Subject: Robot vacuum cleaner with wet mopping

We supply floor-care products to a large appliance brand, on a contract that is renegotiated every year. For the next term they want a round household robot that sweeps, vacuums and mops. We plan 60,000 a year. Motors and battery cells should be common types, so that we can change source between terms.

It works alone, often at night in dark rooms, and has to map them. It must pass under furniture with 110 mm of clearance, be no more than 360 mm across (bristles aside) and weigh at most 3 kg empty. It should cross 15 mm door sills and climb 10 degree ramps, with up to 0.4 kg of dust and water on board. It must not drive off a stair, must clean up to the skirting board, and must feel a knock from the front or either flank at 5 N or less. A hand leaning on its highest point with 50 N must not stop it.

We need 6,500 Pa of suction, 1.8 hours per charge at normal suction, and room for 250 ml of dust and 200 ml of water. It must not drip while parked. IEC 60335-2-2 applies.

It must fit equipment that we already make:
- The dock gives 19 V, 0.6 A to two contacts in the underside, 21 x 13 mm, 83 mm between centres, 116.5 mm ahead of the robot's centre.
- The emptying station uses two contacts in the rear face, 20 x 4 mm, 102 mm between centres, 59.5 mm above the floor. It sucks through a rear port on the centre line, 47 mm wide and 18 mm high, centred 34 mm above the floor.
- The mop holder hooks into pockets on both sides, 215 mm apart, and takes water at two points 126 mm apart, 88 mm behind the robot's centre.

We are injection moulders with a hand assembly line. We have no paint shop, so colour must come out of the mould.

**Design reasoning**

## What the loads come to

Full, the robot weighs 2.6 + 0.4 = 3.0 kg. On a 10 degree ramp it needs 3.0 x 9.81 x sin 10° = 5.1 N, or 0.08 N m at each 66 mm wheel. The sill is harder: a wheel of 33 mm radius meets a 15 mm edge 28 mm ahead of its axle. With 13.5 N on the wheel, that takes 13.5 x 0.028 = 0.38 N m.

## Where things go

| Question | Chosen | Alternative | Why it loses |
|---|---|---|---|
| Mapping in the dark | Spinning lidar in a turret | Camera | Needs light. The turret adds 18 mm over the 79 mm top plate, and 97 mm still passes under 110 |
| Dust and water | Drawer-like cassette at the rear | Bin lifted out of the top | Water passes over the electronics, and the station's rear port needs a second seal through the shell |
| Wheels | Sprung arms, 25 mm drop | Fixed wheels | The belly is 10 mm up, so a 15 mm sill can lift them off the floor |
| Main roller | Deck that floats 5 mm | Fixed, with its sole 8 mm up for carpet | The gap under the sole grows from 3 to 8 mm on hard floors, and suction leaks away |
| Water metering | Air pumped into the tank | Electric valve in the cassette | Puts a drive in the wet part that users rinse |

The roller lies just behind the axle, the battery ahead of it and the caster at the front. The board sits above the roller deck, ahead of the cassette.

## Keeping the caster down

The centre of mass is estimated at 23 mm ahead of the robot's centre, or 26 mm ahead of the axle. With 0.4 kg in the cassette, 100 mm behind the centre, it moves to (2.6 x -23 + 0.4 x 100) / 3.0 = -6.6 mm, still 9.6 mm ahead of the axle. This relies on a 30 x 43 x 41 mm steel block of 380 g beside the caster. Without it the full robot would balance 4 mm behind the axle and sit on its tail.

On a 10 degree ramp the full robot keeps its caster down only if its centre of mass is below 9.6 / tan 10° = 54 mm. I estimate (0.6 x 71 + 2.0 x 38 + 0.4 x 35) / 3.0 = 44 mm, where the 0.6 kg are shell, top plate, turret and lidar. A block of 280 g would leave 6 mm ahead of the axle, enough only up to 34 mm. The block has one corner cut off, clear of the lidar and a boss under the turret, and a counterbore keeps its screw below the shell's deck.

## Wheels that pull without lifting the body

Each arm trails 53.6 mm from its pivot to the axle and holds three spur stages: 56/12 x 46/12 x 36/12 = 53.7. A common 370-size motor, 5 mN m at 4,300 rpm, gives 80 rpm (0.28 m/s) and, after gear losses, 0.21 N m rated and 0.75 N m at stall. The ramp's 0.08 N m lies within the rated torque, the sill's 0.38 N m only within the stall torque. Sintered bronze bushes carry the axle on both sides of its gear, and the wheel overhangs.

The pivot is 37 mm up, so traction tends to swing the wheel down and lift the body: each newton adds 37 / 53.5 = 0.69 N. An empty robot puts 9.8 N on each wheel. The 11 N spring acts 25.7 mm above the pivot and gives 5.3 N at the tyre. The body therefore lifts only above (9.8 - 5.3) / 0.69 = 6.5 N of traction, which is about the rated torque.

The caster's fork has a nose shaped as part of a ball of 38 mm radius. At 15 mm height it slopes at about 40 degrees and rides up the sill.

## Getting dirt off the floor

- **Roller:** a 385-size motor through 38/12 x 30/15 = 6.3 gives 1,200 rpm and, after gear losses, 0.055 N m. I assume 2.5 N of drag at 19 mm, or 0.05 N m, still to be tested. The motor rides on the deck, so its gears stay in mesh as the deck floats. A two-pleat bellows joins the deck to the cassette.
- **Side brush:** 54/9 x 52/10 = 31.2 gives 180 rpm and 0.03 N m. Its bristles reach about 42 mm past the bumper's lip at the front right, but only 8 mm past the right flank.
- **Fan:** a bought brushless blower rated at 6,500 Pa. It draws through the bin's filter and blows through a moulded duct and foam to the left grille.

## Keeping water in the tank

The tank's air valve opens at 1 kPa. At most about 53 mm of water stands over the drip holes, which is 0.5 kPa, so the valve stays shut when the pump stops. One lane leads the water to the middle, from where both holes are equally far.

## Knocks, stairs and hands

The bumper moves back 3.5 mm and 1.8 mm to each side. Slanted notches turn a flank hit into backward motion, which two optical gates sense. Two 0.3 x 8 mm leaf springs, 32 mm long, give about 0.3 N/mm each, so 2 to 3 N at full travel before friction.

The front cliff sensor looks down 37 mm ahead of the caster's contact, which leaves 0.13 s at full speed. Two more look down ahead of the wheels.

The turret's guard stands on the shell, and chassis pillars carry the shell's deck around the lidar. With 50 N at its centre, the 1.8 mm cap sags about 1.6 mm; the lidar is 4.7 mm below. Near the rim, the cap's neck leaves only 1.7 mm for any sag of guard and deck.

## Pieces for a moulder at 60,000 a year

This volume pays for moulds with slides. Walls are mostly 1.5 to 2.6 mm with about 0.6 degree of draft, and steel faces that shut on each other lean 3 degrees.

| Pieces | Material | Process |
|---|---|---|
| Chassis, shells, bumper, gear cases, deck, duct, hubs | ABS, black or white | Injection moulded |
| Cassette tub, top, drip plate, port frame, lid | Smoked clear ABS | Injection moulded; tub, top and drip plate welded on 0.3 mm ridges |
| Infrared windows | PC | Injection moulded, welded in |
| Gears | Acetal and PA6 in turn, so that unlike plastics mesh | Injection moulded; all but the pinions gated on their webs |
| Caster fork, roller cap, pivot clamps, button | Acetal | Injection moulded |
| Caster roller, side brush | PA6 | Injection moulded; brush drilled for bristles |
| Tyres | TPE | Moulded over the hubs |
| Bellows, plug, air nozzle | Silicone | Pressed |
| Roller blades, rub strip | EPDM | Pressed |
| Flaps, scraper; seals | EPDM; foam | Die-cut |
| Roller pinion | Sintered steel | Pressed and sintered |
| Axles, caster stem | C10C steel | Cold headed |
| Counterweight | S235 steel | Sawn, drilled, counterbored |
| Contacts; bumper springs | Brass; 301 steel | Stamped |
| Coil springs | 304 steel | Coiled |
| Boards | FR4 | Etched, reflowed |

Motors, fan, lidar, pump, 18650 pack, sensors, bearings and screws are bought.

## Looms, assembly and service

Each cliff, bump, wheel-drop and infrared sensor has its own socket on the board. Forks on the chassis guide the front looms. The arm looms enter beside the pivot, where they move least.

Wheel arms, caster, deck and cassette are built aside. The chassis takes the cliff and bump sensors, weight and caster, then arms, brush drive, deck, fan, board and lidar. Cassette, shell, bumper and top plate follow; battery, roller and side brush go in last, from below. Users free the roller with two latches and the side brush with one screw. Four screws open the battery door.

## Check against the brief

| Target | Verdict |
|---|---|
| 360 mm across, 110 mm high | Met: 325 and 97 mm |
| 3 kg empty | Met by estimate: 2.6 kg |
| 250 ml dust, 200 ml water | Dust met by estimate: 305 ml. Water met by estimate: 236 ml, less 4 mm x 48 cm2 = 19 ml of air trapped round the filler's neck, leaves 217 ml |
| 6,500 Pa | Missed; this is the blower's rating, before leaks. Any leak leaves less, so a stronger blower of the same size is needed; leak tests must set its rating, and run time may suffer |
| 1.8 h | To be tested: 14.4 V x 3.2 Ah / 25 W = 1.84 h on new cells |
| 15 mm sill | Not shown: friction alone fails, and if the 2 mm lugs slip too, deeper lugs or larger wheels are needed |
| 10 degree ramp | Torque met; balance when full to be tested: by estimate the centre of mass lies 10 mm below its limit |
| Stairs | To be tested driving forwards; missed in reverse, as no cliff sensor covers the rear |
| Skirting board | To be tested on the right, where the robot must keep within 8 mm of the wall; missed on the left, so the controller follows every wall on the right |
| Knock at 5 N | To be tested |
| 50 N on top | To be tested; the cap's centre clears the lidar by calculation, but guard and deck may sag by 1.7 mm at most |
| Mapping in the dark | To be tested: the lidar needs no light, but three 3.4 mm posts shade its view |
| No dripping | Missed when the tank warms: each kelvin of warming swells the air in a half-empty tank by 0.4 ml and pushes out as much water, so a valve at the outlet has to be worked out |
| Dock, station, mop holder | Met in size and position: pads 21 x 13 mm, 83 mm apart, 116.5 mm ahead; strips 20 x 4 mm, 102 mm apart, 59.5 mm up; port 47 x 18 mm, 34 mm up; pockets 215 mm apart; drip holes 126 mm apart, 88 mm behind |
| Common motors and cells | Met for cells and for wheel, roller and side brush motors; missed for lidar and fan, which are tied to their makers. Do you accept one source for these two? |
| No paint | Met: colour is moulded in |
| IEC 60335-2-2 | To be tested; 14.4 V and a fused pack help |

Still open:
- The run time has no reserve for ageing cells, and full suction cuts it to about 0.65 h. Must aged cells also give 1.8 h? Then the pack needs more than 3.2 Ah.
- On a bare sill edge a tyre would need a grip coefficient of 1.5, so the lugs must hook it. The belly may rub, and its drag has to be worked out.
- No cliff sensor covers the rear, so the controller lets the robot reverse only over floor that it has just crossed. Two must be added behind the wheels; room for them beside duct and speaker has to be worked out.
- The wheel gear cases have no seal but the hub's skirt, so hair may get in. A trial with hair must settle whether a felt ring is added.

## Blind at the back, short of suction, apt to drip

The model that follows lacks the two rear cliff sensors, the stronger blower and the valve at the tank's outlet. All three hold up its release.

design.py (build123d, millimetres) builds the pieces and their assembly, and ends with product, the parts list, where each made piece names the folder of its shop programs. Its other words: bodies: what moves as one, the first standing still; joins: how the copies of a body hold; joints: a tree, each at 0 in the pose drawn; stops: copies that meet at the end of a range; couples: gears, screws, belts and cables; followers: pushed along until they touch; rolls: how it runs on the floor; springs: their two ends; cables: drawn only; order: each copy with the way it comes from, and how far; show: about six seconds of the product at work; along: threaded on before the wire is fixed; bends: pressed aside as the other moves; limbs: a latch, tab or flap that bends as part of its piece; yearly: how many are made in a year; spec: the ratings, loads, sizes and flows of such a product; drives: what moves each axis; tools: tool points with their payload. Part 1 of 4:

FILE: design.py
"""Robot vacuum and mop with a lidar turret. The bumper faces -y; +x is the robot's own left."""
import functools
import math

from build123d import *


# Moulding and screws
DRAFT, SHUT_OFF = 0.6, 3  # the second where steel shuts on steel
WALL, SKIN, THIN_WALL, RIB = 2.4, 2.6, 1.6, 1.4
CORNER, THIN_CORNER = 1.5, 0.8  # inside radii where walls meet, half the wall or more
FOOT, THIN_FOOT = 1.1, 0.7  # where walls stand on a floor: a little less, to run round the upright corners
PLAY = 0.2
BOSS_D, PILOT_D, CLEAR_D = 5.3, 2.1, 2.9  # for 2.6 mm thread-forming screws
SMALL_BOSS_D, SMALL_PILOT_D, SMALL_CLEAR_D = 4.4, 1.75, 2.4  # for 2.2 mm ones
SIDES = (1, -1)

# Underside
FLOOR_Z, RIM_Z = 10, 21.3
FLAT_R, CONE_R, RIM_R, REAR_RIM_R, RAMP_R = 128, 144, 151.3, 155.4, 100
RAMP_TOP_Z, REAR_CONE_Y, MOP_RAIL_Z = 20.5, 26, 13
DOOR = (-67.5, 15, -95, -15)
DOOR_T, DOOR_ARC_R = 2, 97
DOOR_SCREWS = [(-37.5, -84), (8, -84), (-55, -21.5), (2.5, -21.5)]
PANEL_X, PANEL_FRONT, PANEL_REAR = 69, -66, -22
PANEL_SCREWS = [(75, -60), (89.5, -27)]
SADDLE_SCREW, SADDLE_ROOF = (138, -59), 33  # it holds the panel up under the arm's trunnion
PAD_X, PAD_Y, PAD_Z, PAD_SIZE = 41.5, -116.5, 13, (21, 13)
CONTACT_T, CONTACT_SEAT, CONTACT_TAB = 0.3, 2, 2
CLIFF_R, CLIFF_ANGLES, CLIFF_SIZE, CLIFF_EAR, CLIFF_SEAT_Z = 147.5, (-90, -14.5, -165.5), (22, 7), 15.5, 29
TOWERS = [(64.5, -112), (-64.5, -112), (-43, -98), (-72, -20), (89.5, -17), (145, 7), (-145, 7), (117.5, 89.5), (-117.5, 89.5)]
TOWER_Z, RIB_TOP = 61, 24
ROUND_PILOT, LONG_PILOT, PILOT_CUP, PILOT_SLOT = TOWERS[0], TOWERS[-1], 2.5, 0.6  # two towers have cups that locate the shell; the far one is slotted so much each way
WIDE_TOWER, WIDE_TOWER_D, WIDE_TOWER_Z = TOWERS[2], 10, 19
TROUGH_Y, TROUGH_R, TROUGH_DEPTH = 31, 12, 3  # between the right tyre and the roller
WEIGHT, WEIGHT_Z, WEIGHT_SIZE, WEIGHT_SCREW_D, WEIGHT_HOLE = (44, -101.5), 27, (30, 43, 41), 3.5, 4  # steel that keeps the caster down against a full cassette
WEIGHT_CORNER, WEIGHT_WELL = 13, (8, 11)  # the corner that is cut off, and the counterbore that keeps the screw below the shell's deck
FLOOR_RIBS = [*((10, 68, y - 0.9, y + 0.9) for y in (-66, -48)), (10, 93, -30.3, -28.5), (-42, 70, -79, -77.2), (37, 38.8, -106, 2), (-93, -64, -30.3, -28.5), (-40.9, -39.1, -28, 2)]

# Upper shell, top plate, turret and keys
DECK_Z, DECK_TOP, DECK_R = 70, 72.5, 150
TOP_Z, PLATE_Z, PLATE_R = 79, 76.2, 145.5
SHELL_LOW_Z, SHELL_R, SHELL_TOP_R, BRIM_Z, GUTTER_Z = 20, 158.3, 157.2, 78.4, 74.6
GAP_Y, GAP_W, GAP_SLANT = 1.5, 8, 18
BAY_MOUTH_X, BAY_MOUTH_Z, LATCH_NOTCH_X = 114, 64.6, 22
GRILLE_Z, GRILLE_PITCH, GRILLE_W, GRILLE_Y, GRILLE_SHIFT, GRILLE_END = 61.5, 5.7, 2.2, 29.5, 2, 97
GRILLE_BREAKS = [(51, 73.5, 89.5), (62, 82), (66, 86), (75,), (67, 86), (58, 78)]
PLATE_HOOKS, HOOK_Z = [(136, -20), (82, -108), (70, 115)], 67
TURRET_Y, TURRET_R, TURRET_TOP, TURRET_HOLE_R, CAP_R = -60, 33.5, 97, 36.3, 30.4
CAP_CATCHES, CATCH_LOBE_R = 3, 12  # the guard's ring bends over a few short catches, which run out along this radius
SLIT_Z, POST_W, POST_ANGLES = (81, 89), 3.4, (-90, 30, 150)
GUARD_FLANGE_Z, GUARD_SCREW_R, GUARD_SCREW_ANGLES = 74, 40, (-45, 90, 225)
KEYPAD, KEYPAD_SIZE, LAMP_PITCH, LAMP_DY = (-79.5, -63.5), (43.4, 21), 5.2, 5.2
KEY_STEM, KEY_TRAVEL, KEY_BOARD_Z, KEY_BOARD_SIZE, KEY_SCREW_X = (9, -5.2), 0.3, 60, (52, 28), 22
SWITCH_TOP, KEY_GAP, KEY_FOOT = 4.3, 0.3, 74.7  # the keys rest on their switches, clear of the top plate

# Bumper
BUMPER_R, BUMPER_TOP_R, BUMPER_Z, STRIP_Z, STRIP_R = 160.5, 158, 21, 19, 148
LIP_R, LIP_Z = 162.5, (22.5, 29)
BUMPER_TRAVEL = 3.5
STRIP_SCREW_R, STRIP_SCREW_ANGLES = 157.3, [-90 + s * a for a in (10, 30.5, 56, 85.5) for s in SIDES]
WINDOW_Z, FRONT_WINDOW, SIDE_WINDOW_ANGLE = 53.5, (54, 28, 7), -157
SIDE_WINDOW = [(-48.5, -15.3), (44.5, -15.3), (56, 12.5), (-39, 12.5)]
STRIP_BOSS_Z = 30.5
GUIDE_PEG, GUIDE_D, BUMPER_FLOAT = (150, -3.5), 4, 1.8  # the bumper also gives sideways
GATE_ANGLE, GATE_R, GATE_Z, GATE_GAP, GATE_EAR = 34, 146.5, 27, 10, 9
VANE = (1.5, -7, -2)  # thickness, and from where to where it stands in the gate's frame, whose beam is at -1
LEAF_ANGLE, LEAF_R, LEAF_Z, LEAF_T, LEAF_W, LEAF_BEND_R = 17, 136.8, 29, 0.3, 8, 1.9
LEAF_FOOT, LEAF_RISE, LEAF_LENGTH, LEAF_TIP, LEAF_TIP_BEND = (4, 5), 68, 31.8, 3, 45
EYE_BOARD_SIZE, EYE_HOLE, EYE_Z = (26, 13), (-9, 3), 48
FRONT_EYE, SIDE_EYE, SIDE_EYE_TURN = (8.8, -142), (-115.7, -83.2), -60  # the front receiver is on the centre line

# Drive wheels. Gears are (module, pinion teeth, wheel teeth)
WHEEL_X, WHEEL_Y, WHEEL_R, WHEEL_W, HUB_R, LUG_H, LUGS = 106.3, 3, 33, 18, 28, 2, 24
WHEEL_STAGES = [(0.5, 12, 56), (0.6, 12, 46), (0.8, 12, 36)]
SHIFT, BACKLASH = 0.3, 0.2
FIRST_WEB, SECOND_WEB, AXLE_WEB = (5.4, 11.7), (6, 8.4), (9.4, 4)  # diameter of the hub, and height of the sunk web
GATE_OFF_HUB, GATE_WELL, GATE_GROOVE = 2, 0.6, 0.4  # gears are gated on the web, where the vestige touches nothing; the axle gear in a well under it
ARM_X, ARM_W, ARM_R, ARM_NOSE_R, SLEEVE_R, TRUNNION_D = 116, 15, 17.5, 14.3, 14, 7
PIVOT_Z, WHEEL_DROP = 37, 25
ARM_SCREWS = [(-11.3, 0), (43.6, 14.9), (43.6, -14.9)]
HORN_R, HORN_W, HORN_T, HORN_LEAN = 26.5, 8, 3, 14
FINGER_R, FINGER_T, FINGER_ANGLE, DROP_SWITCH = 26, 2, 120, (121.5, 61)  # the finger trips the switch in the last 1.2 mm of the drop
TYRE_WELL, ARM_WELL, ARM_SLOT_Y = (94.5, 118.5, -39, 40), (115, 132.2, PANEL_FRONT, 24), -57
TYRE_ROOF, ARM_ROOF, MOTOR_WELL_X = 67.5, 54, 79.5
SPRING_D, SPRING_WIRE, SPRING_POST_Y, SPRING_NOTCH, HORN_EYE = 7, 0.8, 16, 3, 2.4
AXLE_D, AXLE_AF, AXLE_Z, AXLE_KNURL, AXLE_COLLAR = 5.96, 5, (-13, -5, 13.2), (3, 9.2), (7.4, 2)

# Caster
CASTER_Y, CASTER_WELL_D, CASTER_ROOF, CASTER_TRAIL = -117, 48.5, 35, 7
CASTER_R, CASTER_W, FORK_R, FORK_TOP, STEM_D, SOCKET_TOP = 12.5, 23, 22.7, 28.5, 5, 46
AXLE_POCKET = (14.2, 11, 15.5)  # inner face, length and top of the pockets at the axle's ends
NOSE_R, NOSE_Z, NOSE_BLEND = 38, 6, 3  # the fork's nose rides up a sill: it is part of a ball over the axle, lowest at NOSE_Z

# Side brush
BRUSH, WELL_R, WELL_ROOF_R = (-98, -89), 32, 20
BRUSH_STAGES = [(0.5, 9, 54), (0.5, 10, 52)]
BRUSH_IDLER_WEB, BRUSH_GEAR_WEB = (5, 30.7), (5.4, 27.4)
BRUSH_ANGLE, BRUSH_ARM_R, BRUSH_ARM_Z, BRUSH_DROOP, BRISTLE_LENGTH, BUNDLE_D, BUNDLE_DEPTH = -112, 27, 7.2, 10, 51, 2.5, 5
TRAY_Z, TRAY_TOP, TRAY_R = RIM_Z + WALL, 33.2, 16
TRAY_EARS = [(7, -19.5), (18, 18.5)]

# Main roller and its floating deck
ROLLER_Y, ROLLER_Z, CORE_R, NECK_R, NECK_X, CORE_X = 30, 19.3, 9.6, 8.3, 65, (-71.5, 69)
TUFT_PITCH, TUFTS, TUFT_D, TUFT_DEPTH, TUFT_TWIST, ROLLER_ANGLE = 5, 25, 2.3, 3, 110, 115
BLADE_T, BLADE_X, BLADE_SWEEP, BLADE_ROOT = 1.5, 67, 3.5, 6.5
TUNNEL_R, TUNNEL_X = 20.5, 72.7
DECK_PIVOT_Y, DECK_ARMS, DECK_FLOAT, DECK_STOP = -12, (-18, 54), 7, (61, 55.8)
THROAT = (16.5, 25, 38)  # half width, bottom, top
THROAT_END, THROAT_SLANT, THROAT_BEAD = 52, 22, (0.8, 1.2)  # the end leans forward, which leaves the bellows more length
PLEAT_WALL, PLEAT_DEPTH, PLEAT_LIFT = 0.5, 4.8, 1.2  # the bellows, in silicone of 40 Shore A, is thin and deep so that the deck floats
INLET_RISE = 4  # the cassette's inlet lies at the middle of the deck's float
GUARD_X, GUARD_T, GUARD_MOUTH = 85, 1.8, (11.5, 46)
GUARD_LINE = [(4, 8), (14, 3), (50, 3), (63, 8)]
LATCH_X, LATCH_W, LEDGE_Y = 49, 14, (5.6, 58)
CATCH_W = 7  # the guard's front catches; the left one stands beside the deck's arm
ROLLER_STAGES, ROLLER_MOTOR_ANGLE = [(0.8, 12, 38), (0.8, 15, 30)], 139
ROLLER_IDLER_WEB, ROLLER_GEAR_WEB = (6, 8.8), (6.4, 4.4)
GEARBOX_W, GEARBOX_SCREWS, GEARBOX_LID_SCREWS = 10.7, [(17, 18), (2.5, 26.5)], [(-36.5, 10), (16, 3), (-11, 32)]

# Cassette
BIN_Y, BIN_X, BIN_FOOT_X, BIN_R, BIN_RAMP_R = 64.8, 93.9, 92, 157.4, 130
RAIL_Z, SEAM_Z, BIN_TOP, BIN_WALL = 16, 55, 64, 1.7
PORT, PORT_Y, PORT_FOOT = (23.7, 25, 43), 134, (36, 14)
DIVIDER_X, GALLERY_Y, PARTITION = -22, 140, 1.3
DIRECTOR_W, DIRECTOR_H = 0.7, 0.3  # energy directors of the ultrasonic welds, drawn as they stand before they melt down
SCOOP_X, SCOOP_RIBS, DIMPLE = 57, (29, 34.5, 40), (44.5, 109)
DRIP_Y, DRIP_W, DRIP_X, DRIP_ARM, DRIP_T, DRIP_HOLE_X = 89.5, 7, 66, [(0, 101.5), (67, 101.5), (75.5, 96)], 1.4, 63
LANE_W, LANE_DEPTH, LANE_PITCH, TANK_OUTLET_X = 1.4, 0.6, 2.6, -27
PORT_FRAME, PORT_FRAME_T, PORT_SCREW = [(26, 129), (36, 125.5), (38.5, 131), (32, 158)], 2, (28, 141)
PORT_ROWS = [(4, 9.2, 133.5, 144.5), (6, 8.4, 146.7, 152.7)]  # slots, their pitch, and from where to where
FILTER, FILTER_Z, FILTER_SQUEEZE, PLEAT = (64.7, 84.7, 76.2, 118), 20, 0.4, 2.5
OUTLET = (68.5, 85.5, 35, 53)
LID_SEAT_Z, LID_HINGE, LID_LUGS = 61, (68, 61.7), (-12.5, 84.5)
LID_LATCH_X, LID_LATCH_Y, LID_LATCH_FOOT, LID_LATCH_T, LID_BARB = (26.5, 36.5), (142.4, 148), 50, 1.2, 0.9
FILLER, FILLER_D = (-58, 98), 14
STRIP_ANGLE, STRIP_SIZE, REAR_STRIP_Z = 19, (20, 4), 59.5
BUTTON_X, BUTTON_Z, BUTTON_TRAVEL, BUTTON_SPRING_Y, BUTTON_SPRING = 12, 50, 3, 141, (5.4, 0.45)
BUTTON_Y, BUTTON_WING, BUTTON_WALL = 145.5, 2.5, 1.8  # its wings run in the tub's guides and in slots of the top, far enough apart not to cock
POGO, NOZZLE = (-37, 61), (-62, 58.5)  # x and z on the bay's front wall
BAY_WALL_Y, BAY_WALL_Z, LIP_Y, FAN_SEAL_T = (61, 63.6), 66, 65.4, 5  # LIP_Y: how far the free lips of bellows and nozzle reach at the seam's height
LEAD_WAYS, LEAD_WAY = [(25.3, 151), (-25.3, 143.4)], 1  # notches in dry walls that grip the left strip's lead
GROOVE_END, GROOVE_W, LEAD_COVER_T = 144.5, 3.2, 0.5  # both leads run forward under a cover in the cassette's top

# Units and boards
BATTERY_WELL, BATTERY_ROOF, CELL_D = (-62.6, 8.6, -69.2, -29.8), 51.2, 18.4
PLUG_WELL, PLUG_ROOF, BATTERY_PLUG, PLUG_SIZE = (-28, -4, -82, -68), 40, (-16, -76.5), (10, 5)
FAN_X, FAN_Y, FAN_Z, FAN_R, FAN_W, FAN_INLET = 97.4, 77, 44, 25.5, 15, 17
FAN_EARS, FAN_EAR_Z, SNOUT_Y, SNOUT_TOP = [(92, 55), (103, 107)], 36, 53.3, 33
DUCT_Z, DUCT_TOP, DUCT_WALL, DUCT_FRONT, DUCT_MOUTH, DUCT_EARS = 26, 65.5, 1.3, 42.7, 42, [(128, 35), (120.5, 71)]
FOAM_R, FOAM_ANGLE, FOAM_Z, FOAM_SIZE = 147.8, 22, 45, (46, 42, 8)
PUMP, PUMP_EARS = (-106, 72, 24), 24.5
SPEAKER, SPEAKER_D = (-127.5, 57, 34), 27
LIDAR_Z, LIDAR_EAR_R, LIDAR_EAR_ANGLES, LIDAR_TAIL = 60, 40, (45, 135, 270), 49
LIDAR_TOP, PILLAR_R = 90.5, 47.5
BOARD, BOARD_Z, BOARD_T, BOARD_INSET = (-30, 74, -17, 61), 52, 1.6, 4
COVER_Z = 64
SWITCH_EAR, SWITCH_STROKE, SWITCH_PRESS = (16.5, -7.6), 2, 1.3
SOCKETS = {  # on the main board's edges: x, y of the mouth, and the way that it faces
    "right wheel": (-15.8, BOARD[2], -90), "side brush": (-6, BOARD[2], -90), "right drop": (1.3, BOARD[2], -90), "right cliff": (9.8, BOARD[2], -90), "side eye": (20.2, BOARD[2], -90),
    "battery": (45.5, BOARD[2] - 4.1, -90), "pads": (57, BOARD[2], -90),
    "lidar": (BOARD[1], -2.8, 0), "left wheel": (BOARD[1], 9.5, 0), "left drop": (BOARD[1], 19.3, 0), "left cliff": (BOARD[1], 27.8, 0), "fan": (BOARD[1], 40.5, 0),
    "roller": (BOARD[0] - 2.9, 18, 180), "speaker": (BOARD[0], 26.2, 180), "pump": (BOARD[0], 33.7, 180), "cassette switch": (BOARD[0], 40.8, 180), "strips": (BOARD[0], 48.5, 180),
}
UPRIGHT_SOCKETS = {"keys": (-13, -6.8), "right bump": (5, -6.8), "front eye": (14.8, -6.8), "front cliff": (25.2, -6.8), "left bump": (58, -4.5)}  # a second row, plugged from above
FORKS = [(18, (-42, -80), 42, 4), (69, (-56, -84), 31, 2.6)]  # rows of forks for the looms that run forward: x, the y of each, the height of the lowest loom, the gap
PIN_D, PIN_PRESS, PIN_ENDS, IDLER_PIN_Z = 2, 0.03, (2.2, -0.7), -1.9  # the press only holds a gear pin for fitting: it is shut in at both ends
# Can motors: diameter, length, boss, shaft, spacing and size of the tapped holes
WHEEL_MOTOR, ROLLER_MOTOR, BRUSH_MOTOR = (24.4, 30.8, 6.4, 2, 17, 3), (27.7, 38, 10, 2.3, 16, 2.5), (32, 19.5, 6.4, 2, 17, 2.5)
SHAFT_FLAT, MOTOR_THREAD, LEAD_IN = 0.5, 4.2, 0.3

# Worked out from the sizes above
LEAN = math.tan(math.radians(DRAFT))


def centres(stages):
    """How far each shaft of a straight gear train lies from the motor's."""
    steps = [m * (small + large) / 2 for m, small, large in stages]
    return [sum(steps[:k]) for k in range(len(steps) + 1)]


def phases(stages, last=0):
    """The turn of each shaft of a straight gear train at which its teeth mesh, from that of the last."""
    turns = [last]
    for _, small, large in stages[::-1]:
        turns.insert(0, (180 + 180 / large - turns[0]) * large / small)
    return turns


def polar(r, angle, about=(0, 0)):
    return about[0] + r * math.cos(math.radians(angle)), about[1] + r * math.sin(math.radians(angle))


WHEEL_SHAFTS, BRUSH_SHAFTS, ROLLER_SHAFTS = map(centres, (WHEEL_STAGES, BRUSH_STAGES, ROLLER_STAGES))
ROLLER_WAY, ROLLER_WAY_TOP, KERB_Z = (-GUARD_X - 1, GUARD_X + 1, 3.3, BIN_Y + 1), 19.4, ROLLER_Z - 4
ARM_LENGTH = WHEEL_SHAFTS[-1]
ARM_DIP = math.degrees(math.asin((PIVOT_Z - WHEEL_R) / ARM_LENGTH))
ARM_SWING = math.degrees(math.asin((PIVOT_Z - WHEEL_R + WHEEL_DROP) / ARM_LENGTH)) - ARM_DIP
PIVOT_Y = WHEEL_Y - ARM_LENGTH * math.cos(math.radians(ARM_DIP))
HORN_X = ARM_X + ARM_W - THIN_WALL - HORN_T / 2
HORN_Y, HORN_Z = polar(HORN_R, 90 + HORN_LEAN, (PIVOT_Y, PIVOT_Z))
SPRING_Y = HORN_Y + HORN_W / 2
FINGER_Y = PIVOT_Y + (DROP_SWITCH[1] - PIVOT_Z) / math.tan(math.radians(FINGER_ANGLE - ARM_SWING)) + FINGER_T / 2
DECK_STOP_Z = ROLLER_Z + (LEDGE_Y[1] - DECK_PIVOT_Y) * math.sin(math.radians(DECK_FLOAT))
BOARD_HOLES = [(x, y) for x in (BOARD[0] + BOARD_INSET, BOARD[1] - BOARD_INSET) for y in (BOARD[2] + BOARD_INSET, BOARD[3] - BOARD_INSET)]
LIDAR_EARS = [polar(LIDAR_EAR_R, a, (0, TURRET_Y)) for a in LIDAR_EAR_ANGLES]
GUARD_SCREWS = [polar(GUARD_SCREW_R, a, (0, TURRET_Y)) for a in GUARD_SCREW_ANGLES]
CRADLES = [(x + s * 5, s) for x, s in zip(DECK_ARMS, SIDES)]
CLAMP_Z, CLAMP_REACH = ROLLER_Z + 2.4, 6.5
RIM_TOP, TANK_OUTLET = SEAM_Z - DIRECTOR_H, (TANK_OUTLET_X, DRIP_Y + LANE_PITCH / 2)

# Frames of the modules
ARM_FRAMES = [Location(Plane((s * ARM_X, PIVOT_Y, PIVOT_Z), x_dir=(0, *polar(1, -ARM_DIP)), z_dir=(s, 0, 0))) for s in SIDES]
GEARBOX_FRAME = Location(Plane((-TUNNEL_X, ROLLER_Y, ROLLER_Z), x_dir=(0, *polar(1, ROLLER_MOTOR_ANGLE + 180)), z_dir=(-1, 0, 0))) * Pos(-ROLLER_SHAFTS[-1], 0, 0)
BRUSH_FRAME = Pos(BRUSH[0] + BRUSH_SHAFTS[-1], BRUSH[1], 0) * Rot(0, 0, 180)
CLIFF_FRAMES = [Pos(*polar(CLIFF_R, a), 0) * Rot(0, 0, a + turn) for a, turn in zip(CLIFF_ANGLES, (90, 90, -90))]
GATE_FRAMES = [Rot(0, 0, s * GATE_ANGLE) * Pos(0, -GATE_R, GATE_Z) for s in SIDES]
LEAF_FRAMES = [Pos(*polar(LEAF_R, s * LEAF_ANGLE - 90), LEAF_Z) * Rot(0, 0, s * LEAF_ANGLE - 90) for s in SIDES]
EYE_FRAMES = [Pos(*FRONT_EYE, EYE_Z), Pos(*SIDE_EYE, EYE_Z) * Rot(0, 0, SIDE_EYE_TURN)]
SWITCH_FRAMES = [*(Pos(s * DROP_SWITCH[0], FINGER_Y - SWITCH_PRESS, DROP_SWITCH[1]) * Rot(0, 0, 180) * Rot(0, 90 - 90 * s, 0) for s in SIDES), Pos(-80, BIN_Y + 0.04 + SWITCH_PRESS, 59) * Rot(0, 180, 0)]
SWITCH_PRESSED = (0, 0, SWITCH_PRESS)
MOUTH_FRAME = Rot(0, 0, FOAM_ANGLE) * Pos(FOAM_R, 0, DUCT_Z)
FOAM_FRAME = MOUTH_FRAME * Rot(0, -DRAFT, 0) * Location(Plane.YZ) * Pos(0, FOAM_Z - DUCT_Z)
STRIP_FRAMES = [Location(Plane((*polar(BIN_R - 0.5, 90 + s * STRIP_ANGLE), REAR_STRIP_Z), x_dir=(*polar(1, s * STRIP_ANGLE), 0), z_dir=(*polar(-1, 90 + s * STRIP_ANGLE), 0))) for s in SIDES]
FAN_FRAME = Location(Plane((FAN_X, FAN_Y, FAN_Z), x_dir=(0, 1, 0), z_dir=(1, 0, 0)))
REARWARD = Location(Plane((0, 0, 0), x_dir=(-1, 0, 0), z_dir=(0, 1, 0)))
ROLLER_FRAME = Pos(0, ROLLER_Y, ROLLER_Z)
TUFT_FRAMES = [Pos(x, 0, 0) * Rot(row + 35 + TUFT_TWIST * abs(k) / (TUFTS // 2), 0, 0) * Pos(0, 0, CORE_R - TUFT_DEPTH) for row in (0, 180) for k in range(-(TUFTS // 2), TUFTS // 2 + 1) for x in [k * TUFT_PITCH]]
BRISTLE_FRAMES = [Rot(0, 0, a) * Pos(BRUSH_ARM_R, 0, BRUSH_ARM_Z) * Rot(0, 90 + BRUSH_DROOP, 0) * Pos(0, 0, -BUNDLE_DEPTH) for a in (0, 120, 240)]
UPSIDE_DOWN = Rot(180, 0, 0)


def spot(frame, x=0, y=0, z=0):
    """A point of a frame, in the robot's coordinates."""
    return tuple((frame * Pos(x, y, z)).position)


def on_gearbox(dy, dz):
    """A point given from the roller's axis, in the gearbox's own coordinates."""
    return tuple(Plane(GEARBOX_FRAME).to_local_coords(Vector(-TUNNEL_X, ROLLER_Y + dy, ROLLER_Z + dz)))[:2]


# ---------------------------------------------------------------- sketches and features that all mouldings use
def rect(x0, x1, y0, y1, r=0):
    with BuildSketch() as sketch:
        with Locations(((x0 + x1) / 2, (y0 + y1) / 2)):
            RectangleRounded(abs(x1 - x0), abs(y1 - y0), r) if r else Rectangle(abs(x1 - x0), abs(y1 - y0))
    return sketch.face()


def pad(w, h, r=0):
    return rect(-w / 2, w / 2, -h / 2, h / 2, r)


def disc(d, x=0, y=0):
    return Face(Wire.make_circle(d / 2, Plane((x, y, 0))))


def poly(points, r=0):
    area = sum(a[0] * b[1] - b[0] * a[1] for a, b in zip(points, [*points[1:], points[0]]))
    face = Face(Wire.make_polygon(points if area > 0 else points[::-1]))
    return face.fillet_2d(r, face.vertices()) if r else face


def hexagon(af):
    return poly([polar(af / math.sqrt(3), a) for a in range(0, 360, 60)])


def slot(a, b, w):
    with BuildSketch() as sketch:
        SlotCenterPoint(((a[0] + b[0]) / 2, (a[1] + b[1]) / 2), b, w)
    return sketch.face()


def hull(*rounds):
    """The outline round circles (x, radius) that lie along the x axis."""
    pairs = list(zip(rounds, rounds[1:]))
    angles = [math.degrees(math.acos((r0 - r1) / (x1 - x0))) for (x0, r0), (x1, r1) in pairs]
    with BuildSketch() as sketch:
        with BuildLine():
            for ((x0, r0), (x1, r1)), a in zip(pairs, angles):
                for s in SIDES:
                    Line(polar(r0, s * a, (x0, 0)), polar(r1, s * a, (x1, 0)))
            for (x, r), a, b in zip(rounds[1:-1], angles, angles[1:]):
                for s in SIDES:
                    CenterArc((x, 0), r, s * a, s * (b - a))
            CenterArc((rounds[0][0], 0), rounds[0][1], angles[0], 360 - 2 * angles[0])
            CenterArc((rounds[-1][0], 0), rounds[-1][1], -angles[-1], 2 * angles[-1])
        make_face()
    return sketch.face()


def grown(outline, by):
    return Face(outline.face().outer_wire().offset_2d(by, kind=Kind.INTERSECTION))


def straight(outline, z0, z1):
    return Solid.extrude(Pos(0, 0, z0) * outline.face(), (0, 0, z1 - z0))


def drafted(outline, z0, z1, angle=DRAFT):
    """An extrusion that has the outline at z0 and narrows toward z1."""
    solid = straight(outline, z0, z1)
    walls = [f for f in solid.faces() if abs(f.normal_at().Z) < 0.5]
    return solid.draft(walls, Plane((0, 0, z0), z_dir=(0, 0, z1 - z0)), angle)


def parted(outline, z0, parting, z1):
    """An extrusion with draft both ways from the parting."""
    return drafted(outline, parting, z0).fuse(drafted(outline, parting, z1))


def edges_at(shape, *heights):
    """The edges that lie level at one of the heights."""
    return [e for z in heights for e in shape.edges() if all(abs((e @ u).Z - z) < 0.01 for u in (0, 0.5, 1))]


def capped(outline, z0, z1, r, angle=DRAFT):
    """A drafted extrusion whose far end has rounded edges."""
    solid = drafted(outline, z0, z1, angle)
    return solid.fillet(r, edges_at(solid, z1))


def hood(outline, z0, z1, r):
    """A drafted extrusion whose upright corners and far end are rounded alike."""
    solid = drafted(outline, z0, z1)
    return solid.fillet(r, solid.edges() - edges_at(solid, z0))


def inside_corners(solid, r, least=10):
    """The sharp hollow edges, longer than least, whose faces have room for a radius r."""
    normals = {}
    for face in solid.faces():
        for edge in face.edges():
            if edge.length > least:
                normals.setdefault(edge, []).append(face.normal_at(edge @ 0.5))
    sharp = [(edge, *pair) for edge, pair in normals.items() if len(pair) == 2 and pair[0].get_angle(pair[1]) > 50]
    hollow = [(edge, a + b) for edge, a, b in sharp if all(solid.is_inside(edge @ 0.5 + (a - b).normalized() * s * r) for s in SIDES)]
    return ShapeList(edge for edge, out in hollow if not solid.is_inside(edge @ 0.5 + out * 2 * r))


def is_upright(edge):
    return abs((edge % 0.5).Z) > 0.99


def block(x0, x1, y0, y1, z0, z1):
    return straight(rect(x0, x1, y0, y1), z0, z1)


def rod(d, z0, z1, x=0, y=0):
    return straight(disc(d, x, y), z0, z1)


def post(d, tip, root, x=0, y=0):
    """A round boss or hole with draft, d across at its tip."""
    return Solid.make_cone(d / 2 + abs(root - tip) * LEAN, d / 2, abs(root - tip), Plane((x, y, root), z_dir=(0, 0, tip - root)))


def turned(points, x=0, y=0, arc=360, start=0):
    """A revolve of (r, z) points, or of such a face, about an upright axis."""
    profile = Plane.XZ * (points if isinstance(points, Face) else poly(points))
    return Solid.revolve(profile, arc, Axis.Z).rotate(Axis.Z, start).translate((x, y, 0))


def pilot(x, y, mouth, floor, d=PILOT_D):
    """The hole for a thread-forming screw, with its lead-in."""
    way = math.copysign(1, floor - mouth)
    taper = abs(floor - mouth) * LEAN / 2
    return turned([(0, mouth), (d / 2 + 0.4, mouth), (d / 2 + taper, mouth + 0.4 * way), (d / 2 - taper, floor), (0, floor)], x, y)


def bore(d, mouth, floor, x=0, y=0):
    """A plain bore with its lead-in."""
    way = math.copysign(LEAD_IN, floor - mouth)
    return turned([(0, mouth), (d / 2 + LEAD_IN, mouth), (d / 2, mouth + way), (d / 2, floor), (0, floor)], x, y)


def director(outline, z, way=1):
    """A ridge with flanks at 45 degrees, or with way = -1 the hollow that leaves one standing round it."""
    return drafted(outline, z, z + DIRECTOR_H, 45 * way)


def drilled(d, depth):
    """A drilled hole that rises from z = 0, with the drill's point below."""
    return turned([(0, -0.3 * d), (d / 2, 0), (d / 2, depth), (0, depth)])


def countersink(x, y, face, back, d=CLEAR_D):
    way = math.copysign(1, back - face)
    return turned([(0, face), (d * 0.88, face), (d / 2, face + way * d * 0.38), (d / 2, back), (0, back)], x, y)


def along_x(outline, x0, x1):
    """An extrusion of a (y, z) outline."""
    return Plane.YZ * straight(outline, x0, x1)


def along_y(outline, y0, y1, angle=0):
    """An extrusion of an (x, z) outline, which may narrow toward y1."""
    return Plane.XZ * (drafted(outline, -y0, -y1, angle) if angle else straight(outline, -y0, -y1))


def arch(x0, x1, y, z, r, foot):
    """A half round about an axis along x, on drafted flanks that reach to the height foot."""
    way, spread = math.copysign(1, z - foot), r + abs(z - foot) * LEAN
    with BuildSketch() as section:
        with BuildLine():
            ThreePointArc((y - r, z), (y, z + way * r), (y + r, z))
            Polyline((y + r, z), (y + spread, foot), (y - spread, foot), (y - r, z))
        make_face()
    ends = drafted(rect(x0, x1, y - 2 * spread, y + 2 * spread), foot, z + way * (r + 1))
    return (along_x(section.face(), min(x0, x1) - 1, max(x0, x1) + 1) & ends).solid()


def hook(w, catch, ramp=0, barb=0.6, sides=DRAFT):
    """A snap hook that rises from z = 0 with its barb toward +x; ramp is the slope by which a pull lets it go."""
    profile = poly([(-0.2, 0), (0, catch - 0.1 * ramp), (barb, catch + (barb - 0.1) * ramp), (barb, catch + 0.8), (-0.4, catch + 2.4), (-1.2, catch + 2.4), (-1.6, 0)])
    return (along_y(profile, -w, w) & drafted(pad(8, w), 0, catch + 3, sides)).solid()


def teeth(module, count, shift):
    """The outline of an involute spur gear with a tooth on +x."""
    pressure = math.radians(20)
    pitch = module * count / 2
    base, root = pitch * math.cos(pressure), pitch + module * (shift - 1.25)
    tip = pitch + module * (shift + (0.85 if count < 12 else 1))
    involute = lambda r: math.tan(a := math.acos(min(base / r, 1))) - a
    half = lambda r: math.degrees((math.pi / 2 + 2 * shift * math.tan(pressure) - BACKLASH / 2) / count + involute(pitch) - involute(r))
    start = max(base, root) if base > root + 0.05 else root
    edges = []
    for k in range(count):
        at = 360 * k / count
        for s in SIDES:
            edges.append(Edge.make_three_point_arc(*(polar(r, at + s * half(r)) for r in (start, (start + tip) / 2, tip))))
            if start > root:
                edges.append(Edge.make_line(polar(root, at + s * half(start)), polar(start, at + s * half(start))))
        edges.append(Edge.make_line(polar(tip, at - half(tip)), polar(tip, at + half(tip))))
        edges.append(Edge.make_line(polar(root, at + half(start)), polar(root, at + 360 / count - half(start))))
    return Face(Wire(edges))


def pinion(stage, z0, z1):
    return straight(teeth(stage[0], stage[1], SHIFT), z0, z1)


def gearwheel(stage, z0, z1):
    return straight(teeth(stage[0], stage[2], -SHIFT), z0, z1)


def flatted(shaft, play, z0, z1):
    """A motor shaft's end with its flat, or the bore that fits it."""
    return straight(disc(shaft + play) & rect(-shaft, shaft / 2 - SHAFT_FLAT + play / 2, -shaft, shaft), z0, z1)


def pinion_bore(shaft, play, mouth, end):
    """The bore for a motor's shaft, with a cone that leads it in."""
    r = (shaft + play) / 2 + LEAD_IN
    return flatted(shaft, play, *sorted((mouth, end))).fuse(turned([(0, mouth), (r, mouth), (0, mouth + math.copysign(r, end - mouth))]))


def motor_screws(motor):
    return [s * motor[4] / 2 for s in SIDES]


def motor_seat(motor, z0, z1, x=0):
    """The holes for a can motor's boss and screws."""
    return [rod(motor[2] + 0.1, z0, z1, x), *(rod(motor[5] + 0.2, z0, z1, x, y) for y in motor_screws(motor))]


def mirrored(solids):
    """The solids and their images on the robot's other side."""
    return [*solids, *(s.mirror(Plane.YZ) for s in solids)]


def cut(solids):
    add(solids, mode=Mode.SUBTRACT)


def keep(solid):
    add(solid, mode=Mode.INTERSECT)


# ---------------------------------------------------------------- chassis and its covers
@functools.cache
def belly(t=0):
    """All that lies above the robot's underside, raised by t."""
    def dish(rim):
        return turned([(0, FLOOR_Z + t), (FLAT_R - t / 3, FLOOR_Z + t), (rim - t / 3, RIM_Z + t), (300, RIM_Z + t), (300, 120), (0, 120)], start=90)
    wells = math.degrees(math.atan2(-BRUSH[0], -BRUSH[1]))
    with BuildPart() as room:
        add(dish(CONE_R) & block(-310, 310, -310, REAR_CONE_Y + t, 0, 130))
        add(dish(REAR_RIM_R) & block(-310, 310, REAR_CONE_Y + t, 310, 0, 130))
        cut(turned([(RAMP_R, 0), (RAMP_R, FLOOR_Z + t), (CONE_R, RAMP_TOP_Z + t), (CONE_R, 0)], arc=2 * wells, start=-90 - wells))
        well = [(0, 5), (WELL_R + t * 0.4 + (5 + t) * (WELL_R - WELL_ROOF_R) / (RIM_Z - FLOOR_Z), 5), (WELL_ROOF_R + t * 0.4, RIM_Z + t), (0, RIM_Z + t)]
        cut([turned(well, s * BRUSH[0], BRUSH[1], start=-90) for s in SIDES])
    return room.part.solid()


def door_outline():
    return ((rect(*DOOR, 2) & disc(2 * DOOR_ARC_R)).face() - disc(CASTER_WELL_D + 3, 0, CASTER_Y)).face()


def panel_outline():
    face = rect(PANEL_X, TYRE_WELL[0] + 6, PANEL_FRONT, PANEL_REAR)
    front, rear = face.vertices().group_by(Axis.X)[0].sort_by(Axis.Y)
    face = face.fillet_2d(12, [rear])
    return face.fillet_2d(4, [face.vertices().sort_by_distance(front)[0]])


def wheel_wells(t=0):
    """The rooms of the left wheel, its arm, motor and trunnion, grown by t."""
    foot = FLOOR_Z - 1
    return [
        hood(grown(rect(*TYRE_WELL), t), foot, TYRE_ROOF + t, 3 + t),
        hood(grown(rect(*ARM_WELL), t), foot, ARM_ROOF + t, 2 + t),
        arch(MOTOR_WELL_X - t, ARM_X + 3, PIVOT_Y, PIVOT_Z, SLEEVE_R + PLAY + t, foot),
        arch(ARM_X + ARM_W - 2, ARM_X + ARM_W + 3.6 + t * 0.8, PIVOT_Y, PIVOT_Z, TRUNNION_D / 2 + PLAY / 2 + t, foot),
        drafted(grown(rect(ARM_X + ARM_W - 4, ARM_X + ARM_W + 3.9, PANEL_FRONT, PIVOT_Y + 4.3, 1.5), t), foot, SADDLE_ROOF + t),
        drafted(slot((ARM_X + ARM_W, SADDLE_SCREW[1]), SADDLE_SCREW, SMALL_BOSS_D + 1.8 + t * 1.2), foot, RIM_Z + WALL + t),
    ]


def battery_wells(t=0):
    return [hood(grown(rect(*well), t), FLOOR_Z - 1, roof + t, CORNER + t) for well, roof in ((BATTERY_WELL, BATTERY_ROOF), (PLUG_WELL, PLUG_ROOF))]


def round_wells(t=0):
    """The caster's well, bevelled under its roof, and the wide mouth of one tower."""
    foot = FLOOR_Z - 1
    caster = drafted(disc(CASTER_WELL_D + 2 * t, 0, CASTER_Y), foot, CASTER_ROOF + t)
    return [caster.chamfer(2 + 0.6 * t, None, edges_at(caster, CASTER_ROOF + t)), drafted(disc(WIDE_TOWER_D + 1.4 * t, *WIDE_TOWER), foot, WIDE_TOWER_Z + t)]


def recesses(t=0):
    """The seats of the wheel panels and the battery door, and the trough."""
    foot = FLOOR_Z - 1
    return [
        *mirrored([drafted(grown(panel_outline(), t), foot, FLOOR_Z + WALL + t)]),
        drafted(grown(door_outline(), PLAY + t), foot, FLOOR_Z + DOOR_T + t),
        along_x(disc(2 * (TROUGH_R + t), TROUGH_Y, FLOOR_Z + TROUGH_DEPTH - TROUGH_R) & rect(0, 60, foot, 30), -TYRE_WELL[0] - 1, -GUARD_X),
    ]


def chassis_wells(t=0):
    return [*mirrored(wheel_wells(t)), *battery_wells(t), *round_wells(t), *recesses(t)]


def bay_windows():
    """Openings in the bay's front wall: bellows, contact block and air nozzle."""
    outlines = [Pos(0, INLET_RISE) * throat_outline(3.5), Pos(*POGO) * pad(12, 5), disc(5, *NOZZLE)]
    return [along_y(outline, BAY_WALL_Y[0] - 0.5, 190) for outline in outlines]


def chassis_bosses():
    """Screw bosses that rise from the floor: x, y, top."""
    return [
        *((x, y, BOARD_Z) for x, y in BOARD_HOLES),
        *((x, y, LIDAR_Z) for x, y in LIDAR_EARS),
        *((x, y, FAN_EAR_Z) for x, y in FAN_EARS),
        *((PUMP[0], PUMP[1] + s * PUMP_EARS, PUMP[2] + 6) for s in SIDES),
        *((BRUSH[0] + x, BRUSH[1] + y, TRAY_TOP - THIN_WALL) for x, y in TRAY_EARS),
        *((x, DECK_PIVOT_Y + CLAMP_REACH, CLAMP_Z) for x, _ in CRADLES),
        *(spot(f, CLIFF_EAR, 0, CLIFF_SEAT_Z + 1.5) for f in CLIFF_FRAMES),
        *((x, y, DUCT_Z) for x, y in DUCT_EARS),
        *(spot(f, 0, GATE_EAR) for f in GATE_FRAMES),
        *(spot(f) for f in LEAF_FRAMES),
        *(spot(f, *EYE_HOLE) for f in EYE_FRAMES),
        *((*spot(f, *SWITCH_EAR)[:2], spot(f)[2] - 1) for f in SWITCH_FRAMES),
    ]


def fences():
    """Fins that square up what a single screw holds."""
    rows = [(LEAF_FRAMES, (-LEAF_FOOT[0] - 1.5, -LEAF_FOOT[0] - 0.1, -4, 4), 1.5), (EYE_FRAMES, (-12.5, -4, EYE_BOARD_SIZE[1] / 2 + 0.1, EYE_BOARD_SIZE[1] / 2 + 1.5), BOARD_T),
            (EYE_FRAMES, (EYE_HOLE[0] - 2.5, EYE_HOLE[0] + 2.5, EYE_HOLE[1], EYE_BOARD_SIZE[1] / 2 + 1), 0), *((GATE_FRAMES, (s * (GATE_GAP / 2 + 4.1), s * (GATE_GAP / 2 + 5.5), -1, 4), 2.5) for s in SIDES), (SWITCH_FRAMES, (7, 15, -10.6, -9.2), -1.2)]
    return [drafted(poly([spot(f, x, y)[:2] for x, y in ((x0, y0), (x1, y0), (x1, y1), (x0, y1))]), spot(f)[2] + rise, FLOOR_Z, -DRAFT) for frames, (x0, x1, y0, y1), rise in rows for f in frames]


def forks():
    """Pairs of prongs into which the looms are pressed."""
    prongs = lambda gap, z: mirrored([drafted(rect(gap / 2, gap / 2 + RIB, -2, 2), z + 5, FLOOR_Z, -DRAFT)])
    return [Pos(x, y) * solid for x, ys, z, gap in FORKS for y in ys for solid in (*prongs(gap, z), drafted(pad(gap + 1, RIB), z - 1.2, FLOOR_Z, -DRAFT))]


def roller_way():
    """The opening for the roller's deck, which has its size at the kerb's top."""
    spread = KERB_Z * math.tan(math.radians(SHUT_OFF))
    return drafted(grown(rect(*ROLLER_WAY), spread), 0, ROLLER_WAY_TOP, SHUT_OFF)


def deck_stop_slots():
    """The ways for the steel that forms the undersides of the deck's upper stops."""
    x, y = DECK_STOP
    return mirrored([drafted(rect(x - 1.3, x + 1.3, y - 0.3, BIN_Y), DECK_STOP_Z, FLOOR_Z, -SHUT_OFF)])


def duct_plans(t=0):
    """The exhaust duct's elbow in front of the fan's snout and its plenum behind the grille, smaller by t."""
    side, half = FAN_X + FAN_W + 0.3, DUCT_MOUTH / 2
    plenum = poly([(side, DUCT_FRONT), (119, DUCT_FRONT), *(spot(MOUTH_FRAME, r, s * half)[:2] for r, s in ((-3.4, -1), (0, -1), (0, 1), (-3.4, 1))), (126, 66), (side, 66)])
    return [rect(FAN_X - 1.2 + t, side + 5, DUCT_FRONT + t, SNOUT_Y - 0.1 - t), grown(plenum, -t) if t else plenum]


def snout_way(z):
    """The opening for the fan's air, from the duct's seam up or down to z."""
    return drafted(rect(FAN_X + RIB, FAN_X + FAN_W - RIB, SNOUT_Y - 3, SNOUT_Y + 1), DUCT_Z, z, SHUT_OFF)

def peg_notch():
    """The left peg rests on its front edge. A hit on that flank drives it in and back along the first slant; the second centres it at the end of a straight hit."""
    (x, y), r = GUIDE_PEG, GUIDE_D / 2
    corner, inner, front, rear = x - r * math.tan(math.pi / 8) - 0.1, x - r - BUMPER_FLOAT, y - r, y + r + BUMPER_TRAVEL + 0.1
    slant = corner - inner
    return straight(poly([(160, front), (corner, front), (inner, front + slant), (inner, rear - slant), (corner, rear), (160, rear)]), RIM_Z - 1, RIM_Z + 3)


def motor_lead_window(by=0):
    return rect(MOTOR_WELL_X + 1 - by, MOTOR_WELL_X + 9 + by, PIVOT_Y - 5 - by, PIVOT_Y + 8 + by, 2 + by)


def long_pilot(w):
    """A slot that points at the round cup: it sets the shell's turn, and leaves the two mouldings free to shrink unlike."""
    angle = math.degrees(math.atan2(ROUND_PILOT[1] - LONG_PILOT[1], ROUND_PILOT[0] - LONG_PILOT[0]))
    return slot(*(polar(s * PILOT_SLOT, angle, LONG_PILOT) for s in SIDES), w)


def pilot_cup(outline):
    """A cup for a boss of the shell, with its lead-in."""
    top = TOWER_Z + PILOT_CUP
    return drafted(outline, TOWER_Z, top, -1.5).fuse(drafted(outline, top - 0.6, top, -45))


def make_chassis():
    floor_top, hood_top = FLOOR_Z + WALL, ARM_ROOF + WALL
    dropped = math.radians(90 + HORN_LEAN - ARM_SWING)
    horn_stop = PIVOT_Y + (hood_top - PIVOT_Z) / math.tan(dropped) + HORN_W / 2 / math.sin(dropped)
    ring = lambda r0, r1, z, start, arc: turned([(r0 - (z - 12) * LEAN, 12), (r1 + (z - 12) * LEAN, 12), (r1, z), (r0, z)], arc=arc, start=start)
    with BuildPart() as standing:
        add(drafted(rect(-BIN_X - 3.3, BIN_X + 3.3, BAY_WALL_Y[0], 119), FLOOR_Z, BAY_WALL_Z))  # bay walls
        add([drafted(rect(x - 1.1, x + 1.1, y, BAY_WALL_Y[0] + 1.5), FLOOR_Z, BOARD_Z) for x, y in BOARD_HOLES if y > 0])
        add([post(8, TOWER_Z + PILOT_CUP * (at == ROUND_PILOT), FLOOR_Z, *at) for at in TOWERS if at != LONG_PILOT])
        add(drafted(long_pilot(8), TOWER_Z + PILOT_CUP, FLOOR_Z, -DRAFT))
        add(mirrored([post(SMALL_BOSS_D + 0.6, RIM_Z + 10, RIM_Z, *SADDLE_SCREW)]))
        add([post(BOSS_D, z, FLOOR_Z, x, y) for x, y, z in chassis_bosses()])
        add([post(BOSS_D, FLOOR_Z + 11, FLOOR_Z, x, y) for x, y in [*DOOR_SCREWS, *((s * x, y) for x, y in PANEL_SCREWS for s in SIDES)]])
        add([f * drafted(pad(CLIFF_SIZE[0] + 3, CLIFF_SIZE[1] + 3, 2), FLOOR_Z, CLIFF_SEAT_Z) for f in CLIFF_FRAMES])
        add(post(STEM_D + 4, SOCKET_TOP, CASTER_ROOF, 0, CASTER_Y))
        add(drafted(rect(-GUARD_X - 3, GUARD_X + 3, 1.2, 4), FLOOR_Z, KERB_Z))  # kerb: the deck rests on it
        add([drafted(rect(x - 2, x + 2, DECK_PIVOT_Y - 4.5, DECK_PIVOT_Y + 5), FLOOR_Z, CLAMP_Z) for x, _ in CRADLES])
        add(mirrored([drafted(rect(DECK_STOP[0] - 1.2, DECK_STOP[0] + 1.2, DECK_STOP[1], BAY_WALL_Y[0] + 1.3), DECK_STOP_Z, DECK_STOP_Z + 10)]))  # they limit its float
        add(fences())
        x, y, z = spot(SWITCH_FRAMES[2], *SWITCH_EAR)
        add(drafted(rect(x - 1.5, x + 2.5, y, BAY_WALL_Y[0] + 1.2), z - 1.5, FLOOR_Z, -DRAFT))  # joins the boss of the cassette's switch to the bay's wall
        add(Pos(*BRUSH) * Pos(*TRAY_EARS[1]) * drafted(rect(-2.4, 2, 0, 5), TRAY_TOP - THIN_WALL - 0.5, FLOOR_Z, -DRAFT))  # and that of the brush case to the motor's well
        add(mirrored([
            drafted(rect(HORN_X - 1.5, HORN_X + 1.5, SPRING_POST_Y, SPRING_POST_Y + 8), ARM_ROOF, HORN_Z + 4),
            ring(149.6, 150.8, DECK_Z - 2, 1.1, 11.4), drafted(rect(146, 150.2, 3, 11), FLOOR_Z, TOWER_Z),  # closes the bumper's gap
            ring(149.5, 150.7, DECK_Z, -69, 8), ring(149.6, 150.9, 30, -82, 11),  # front wall
        ]))
        add([ring(149.5, 150.7, DECK_Z, -51, 20.5), ring(149.5, 150.7, DECK_Z, -136.5, 7.5)])  # on the right it ends at the side window
        for a in LIDAR_EAR_ANGLES:  # pillars that carry the deck round the turret
            pillar = [drafted(rect(PILLAR_R - 0.8, PILLAR_R + 0.8, -3, 3), DECK_Z, FLOOR_Z, -DRAFT), drafted(rect(LIDAR_EAR_R + 2, PILLAR_R, -0.6, 0.6), LIDAR_Z - 1, FLOOR_Z, -DRAFT)]
            add([Pos(0, TURRET_Y) * Rot(0, 0, a) * wall for wall in pillar])
        w, length, _ = WEIGHT_SIZE
        seat = [post(2 * WEIGHT_SCREW_D, WEIGHT_Z, FLOOR_Z), *(drafted(rect(-w / 2 - 0.5, w / 2 + 0.5, y, y + RIB), WEIGHT_Z, FLOOR_Z, -DRAFT) for y in (length / 2 - 5, -3.2))]
        sides = [(1, length / 2 - 6.8, length / 2 - 1.8), (1, -4, 1), (-1, -4, 8)]  # the inner one ends where the corner is cut off
        seat += [drafted(rect(s * (w / 2 + 0.3), s * (w / 2 + 1.7), y0, y1), WEIGHT_Z + 4, FLOOR_Z, -DRAFT) for s, y0, y1 in sides]
        add([Pos(*WEIGHT) * solid for solid in seat])
        add(forks())
        add(drafted(disc(SPEAKER_D + 2.6, *SPEAKER[:2]), FLOOR_Z, SPEAKER[2] + 2))
        cut([post(SPEAKER_D - 3, FLOOR_Z, SPEAKER[2], *SPEAKER[:2]), rod(SPEAKER_D + 0.1, SPEAKER[2], SPEAKER[2] + 2, *SPEAKER[:2])])
        with BuildPart(mode=Mode.PRIVATE) as kerb:  # the lower half of the exhaust duct
            add([drafted(plan, DUCT_Z, FLOOR_Z, -DRAFT) for plan in (*duct_plans(), rect(FAN_X, FAN_X + 20, TYRE_WELL[3] + 1, DUCT_FRONT + 1))])
            cut([*(drafted(plan, DUCT_Z, FLOOR_Z) for plan in duct_plans(DUCT_WALL)), snout_way(FAN_Z - FAN_R + 1.5)])
        add(kerb.part)
        add([drafted(rect(*rib), FLOOR_Z, RIB_TOP) for rib in FLOOR_RIBS])
        keep(belly(WALL / 2))
    with BuildPart() as chassis:
        with BuildSketch() as plan:
            Circle(RIM_R)
            add(disc(2 * REAR_RIM_R) & rect(-160, 160, REAR_CONE_Y + 4, 160))
            add(rect(-152.5, 152.5, GUIDE_PEG[1] - 6, GUIDE_PEG[1], 1))
            add([rect(x - 4, x + 4, y + SMALL_BOSS_D / 2 + BUMPER_TRAVEL + 0.03, y + 10) for a in STRIP_SCREW_ANGLES[:2] for x, y in [polar(STRIP_SCREW_R, a)]])  # the bumper's stops
            add([f * pad(CLIFF_SIZE[0] + 3.4, CLIFF_SIZE[1] + 3.4, 2) for f in CLIFF_FRAMES])
            add([disc(SMALL_BOSS_D + 4.6, s * SADDLE_SCREW[0], SADDLE_SCREW[1]) for s in SIDES])
        extrude(amount=40)
        keep(belly())
        cut(belly(WALL))
        # Wells, rounded where they meet the floor
        rooted = lambda solids: [solid & belly(WALL / 2) for solid in solids]
        (tyre, arm, *arches), (caster, tower_mouth) = wheel_wells(WALL), round_wells(WALL)
        add(rooted([caster]))
        fillet(chassis.edges(Select.NEW), FOOT)
        add(rooted(recesses(WALL)))
        add(rooted([*mirrored([tyre, arm]), *battery_wells(WALL)]))
        fillet(edges_at(chassis.edges(Select.NEW), floor_top, floor_top + DOOR_T, floor_top + WALL), FOOT)
        add(rooted([*mirrored(arches), tower_mouth]))
        add(standing.part)
        # Charging pad seats in their shallow recesses
        cut(mirrored([(straight(poly([(57.5, -105), (26, -105), (26, -124), (13, -149), (57.5, -149)], 5), 0, 30) & rod(2 * CONE_R - 6, 0, 30)).cut(belly(0.6))]))
        seat = Pos(PAD_X, PAD_Y) * pad(PAD_SIZE[0] + 5, PAD_SIZE[1] + 4, 2)
        add(mirrored([drafted(seat, RIM_Z, PAD_Z)]))
        cut(mirrored([drafted(grown(seat, -1.5), RIM_Z + 3, PAD_Z + CONTACT_SEAT), *(Pos(PAD_X, PAD_Y, PAD_Z) * s for s in contact_slots(PAD_SIZE))]))
        # Rails for the mop holder
        rail = rect(102.5, 112.5, 76, 106, 3)
        add(mirrored([drafted(rail, RIM_Z + WALL, MOP_RAIL_Z).cut(belly(WALL / 2))]))
        cut([drafted(rect(s * 104.7, s * 110.3, *ys, 1), RIM_Z + 3, MOP_RAIL_Z + WALL) for s, ys in ((1, (83, 100)), (-1, (83, 93.6)), (-1, (99.4, 103.8)))])
        cut(chassis_wells())
        add(mirrored([drafted(rect(TYRE_WELL[1], ARM_X + ARM_W - 1, WHEEL_Y - 1, WHEEL_Y + 1), ARM_ROOF + 0.5, WHEEL_R + ARM_R + 0.15)]))  # upper stops
        # Roller opening and cassette bay
        cut([roller_way(), *deck_stop_slots()])
        cut([drafted(rect(-BIN_FOOT_X - 0.4, BIN_FOOT_X + 0.4, BAY_WALL_Y[1], 170), 0, RAIL_Z), drafted(rect(-BIN_X - 0.9, BIN_X + 0.9, BAY_WALL_Y[1] - 0.5, 170, CORNER + 0.3), DECK_Z, RAIL_Z)])
        add([drafted(rect(x - 0.7, x + 0.7, BAY_WALL_Y[0] + 1.3, BIN_Y), SEAM_Z, ROLLER_WAY_TOP, -DRAFT) for x in (-72, 82)])  # the cassette's stops
        add(drafted(rect(-BIN_X - 1.6, -BIN_X - 0.1, FAN_Y + 2, FAN_Y + 3.6), SEAM_Z, RAIL_Z, -DRAFT))  # holds it against the fan's seal
        cut([
            drafted(rect(BIN_X - 1, FAN_X, BAY_WALL_Y[1] - 0.2, OUTLET[1] + 6), DECK_Z, OUTLET[2] - 5.5),
            drafted(rect(-93.2, -77, BAY_WALL_Y[0] - 1, BIN_Y + 1), DECK_Z, spot(SWITCH_FRAMES[2])[2] - 3.2),
            *bay_windows(),
        ])
        # Holes
        cut([pilot(x, y, z, z - 7.4) for x, y, z in chassis_bosses()])
        cut([*(pilot(x, y, FLOOR_Z + DOOR_T, FLOOR_Z + 9.4) for x, y in DOOR_SCREWS), *mirrored([pilot(x, y, floor_top, FLOOR_Z + 9.4) for x, y in PANEL_SCREWS])])
        cut([post(5.5, TOWER_Z - 2, FLOOR_Z - 1, x, y).fuse(rod(CLEAR_D, TOWER_Z - 3, TOWER_Z, x, y)) for x, y in TOWERS])
        cut([pilot_cup(disc(BOSS_D + PLAY, *ROUND_PILOT)), pilot_cup(long_pilot(BOSS_D + PLAY))])
        cut([pilot(*WEIGHT, WEIGHT_Z, WEIGHT_Z - 9.5, 0.8 * WEIGHT_SCREW_D), *mirrored([pilot(*SADDLE_SCREW, RIM_Z + WALL, RIM_Z + 8.7, SMALL_PILOT_D)])])
        cut([f * block(-4.5, 4.5, -8, 2.2, RIM_Z - 1 - GATE_Z, 0) for f in GATE_FRAMES])  # ways of the bumper's vanes
        cut([f * drafted(pad(CLIFF_SIZE[0] + 0.5, CLIFF_SIZE[1] + 0.5, 1), FLOOR_Z, CLIFF_SEAT_Z) for f in CLIFF_FRAMES])
        cut([arch(x - 3, x + 3, DECK_PIVOT_Y, ROLLER_Z, 2.3, CLAMP_Z + 1) for x, _ in CRADLES])
        cut([
            post(STEM_D + 0.1, SOCKET_TOP, CASTER_ROOF, 0, CASTER_Y),
            rod(13.2, RIM_Z - 1, TRAY_Z + 1, *BRUSH),
            turned([(12, RIM_Z - 1), (13, RIM_Z - 1), (13, RIM_Z + 0.5), (12, RIM_Z + 0.5)], -BRUSH[0], BRUSH[1]),  # the blanked well
            straight(Pos(*BATTERY_PLUG) * grown(pad(*PLUG_SIZE), 0.1), PLUG_ROOF - 1, PLUG_ROOF + 3),
        ])
        cut(mirrored([
            block(HORN_X - 3, HORN_X + 2.5, HORN_Y - HORN_W / 2 - 1, horn_stop, ARM_ROOF - 1, hood_top + 1),
            block(DROP_SWITCH[0] - 2.1, HORN_X + 2.5, PANEL_FRONT + 0.7, FINGER_Y + 0.8, ARM_ROOF - 1, hood_top + 1),
            block(HORN_X - 2, HORN_X + 2, SPRING_POST_Y + SPRING_NOTCH, SPRING_POST_Y + SPRING_NOTCH + 1.4, HORN_Z - 0.5, DECK_Z),  # the spring's hook lies here
            peg_notch(),
            straight(motor_lead_window(), PIVOT_Z + SLEEVE_R - 4, hood_top),
        ]))
    return chassis.part


def make_exhaust_duct():
    """A hood on the chassis's kerb, from the fan's snout to the foam behind the grille."""
    tops = (SNOUT_TOP + 1.5, DUCT_TOP)
    with BuildPart() as duct:
        add([drafted(plan, DUCT_Z, top) for plan, top in zip(duct_plans(), tops)])
        add([straight(slot((x, y), (x, y + math.copysign(5, SNOUT_Y - y)), 6.5), DUCT_Z, DUCT_Z + THIN_WALL) for x, y in DUCT_EARS])
        cut([drafted(plan, DUCT_Z, top - DUCT_WALL) for plan, top in zip(duct_plans(DUCT_WALL), tops)])
        behind_mouth = lambda edge: Plane(MOUTH_FRAME).to_local_coords(edge.center()).X < -2.1 and edge.center().Z > DUCT_Z + 2
        fillet(inside_corners(duct.part, THIN_FOOT, 4).filter_by(behind_mouth), THIN_FOOT)
        cut([*duct_openings(), *(rod(CLEAR_D, DUCT_Z, DUCT_Z + THIN_WALL, x, y) for x, y in DUCT_EARS)])
    return duct.part


def duct_openings():
    half, high = DUCT_MOUTH / 2 - DUCT_WALL, DUCT_TOP - 2.5 - DUCT_Z
    mouth = drafted(rect(-9, 2.3, -half, half), 0, high, SHUT_OFF) & drafted(rect(-2.3, 9, -30, 30), 0, high)
    return [snout_way(SNOUT_TOP - 1.5), MOUTH_FRAME * mouth.solid()]


def make_counterweight():
    """Its inner rear corner is cut off, clear of the lidar and of a boss under the turret."""
    (w, length, high), (well_d, depth) = WEIGHT_SIZE, WEIGHT_WELL
    x, y = w / 2, length / 2
    with BuildPart() as weight:
        add(straight(poly([(-x, -y), (x, -y), (x, y), (WEIGHT_CORNER - x, y), (-x, y - WEIGHT_CORNER)]), 0, high))
        cut([rod(WEIGHT_HOLE, 0, high), rod(well_d, high - depth, high)])
    return weight.part
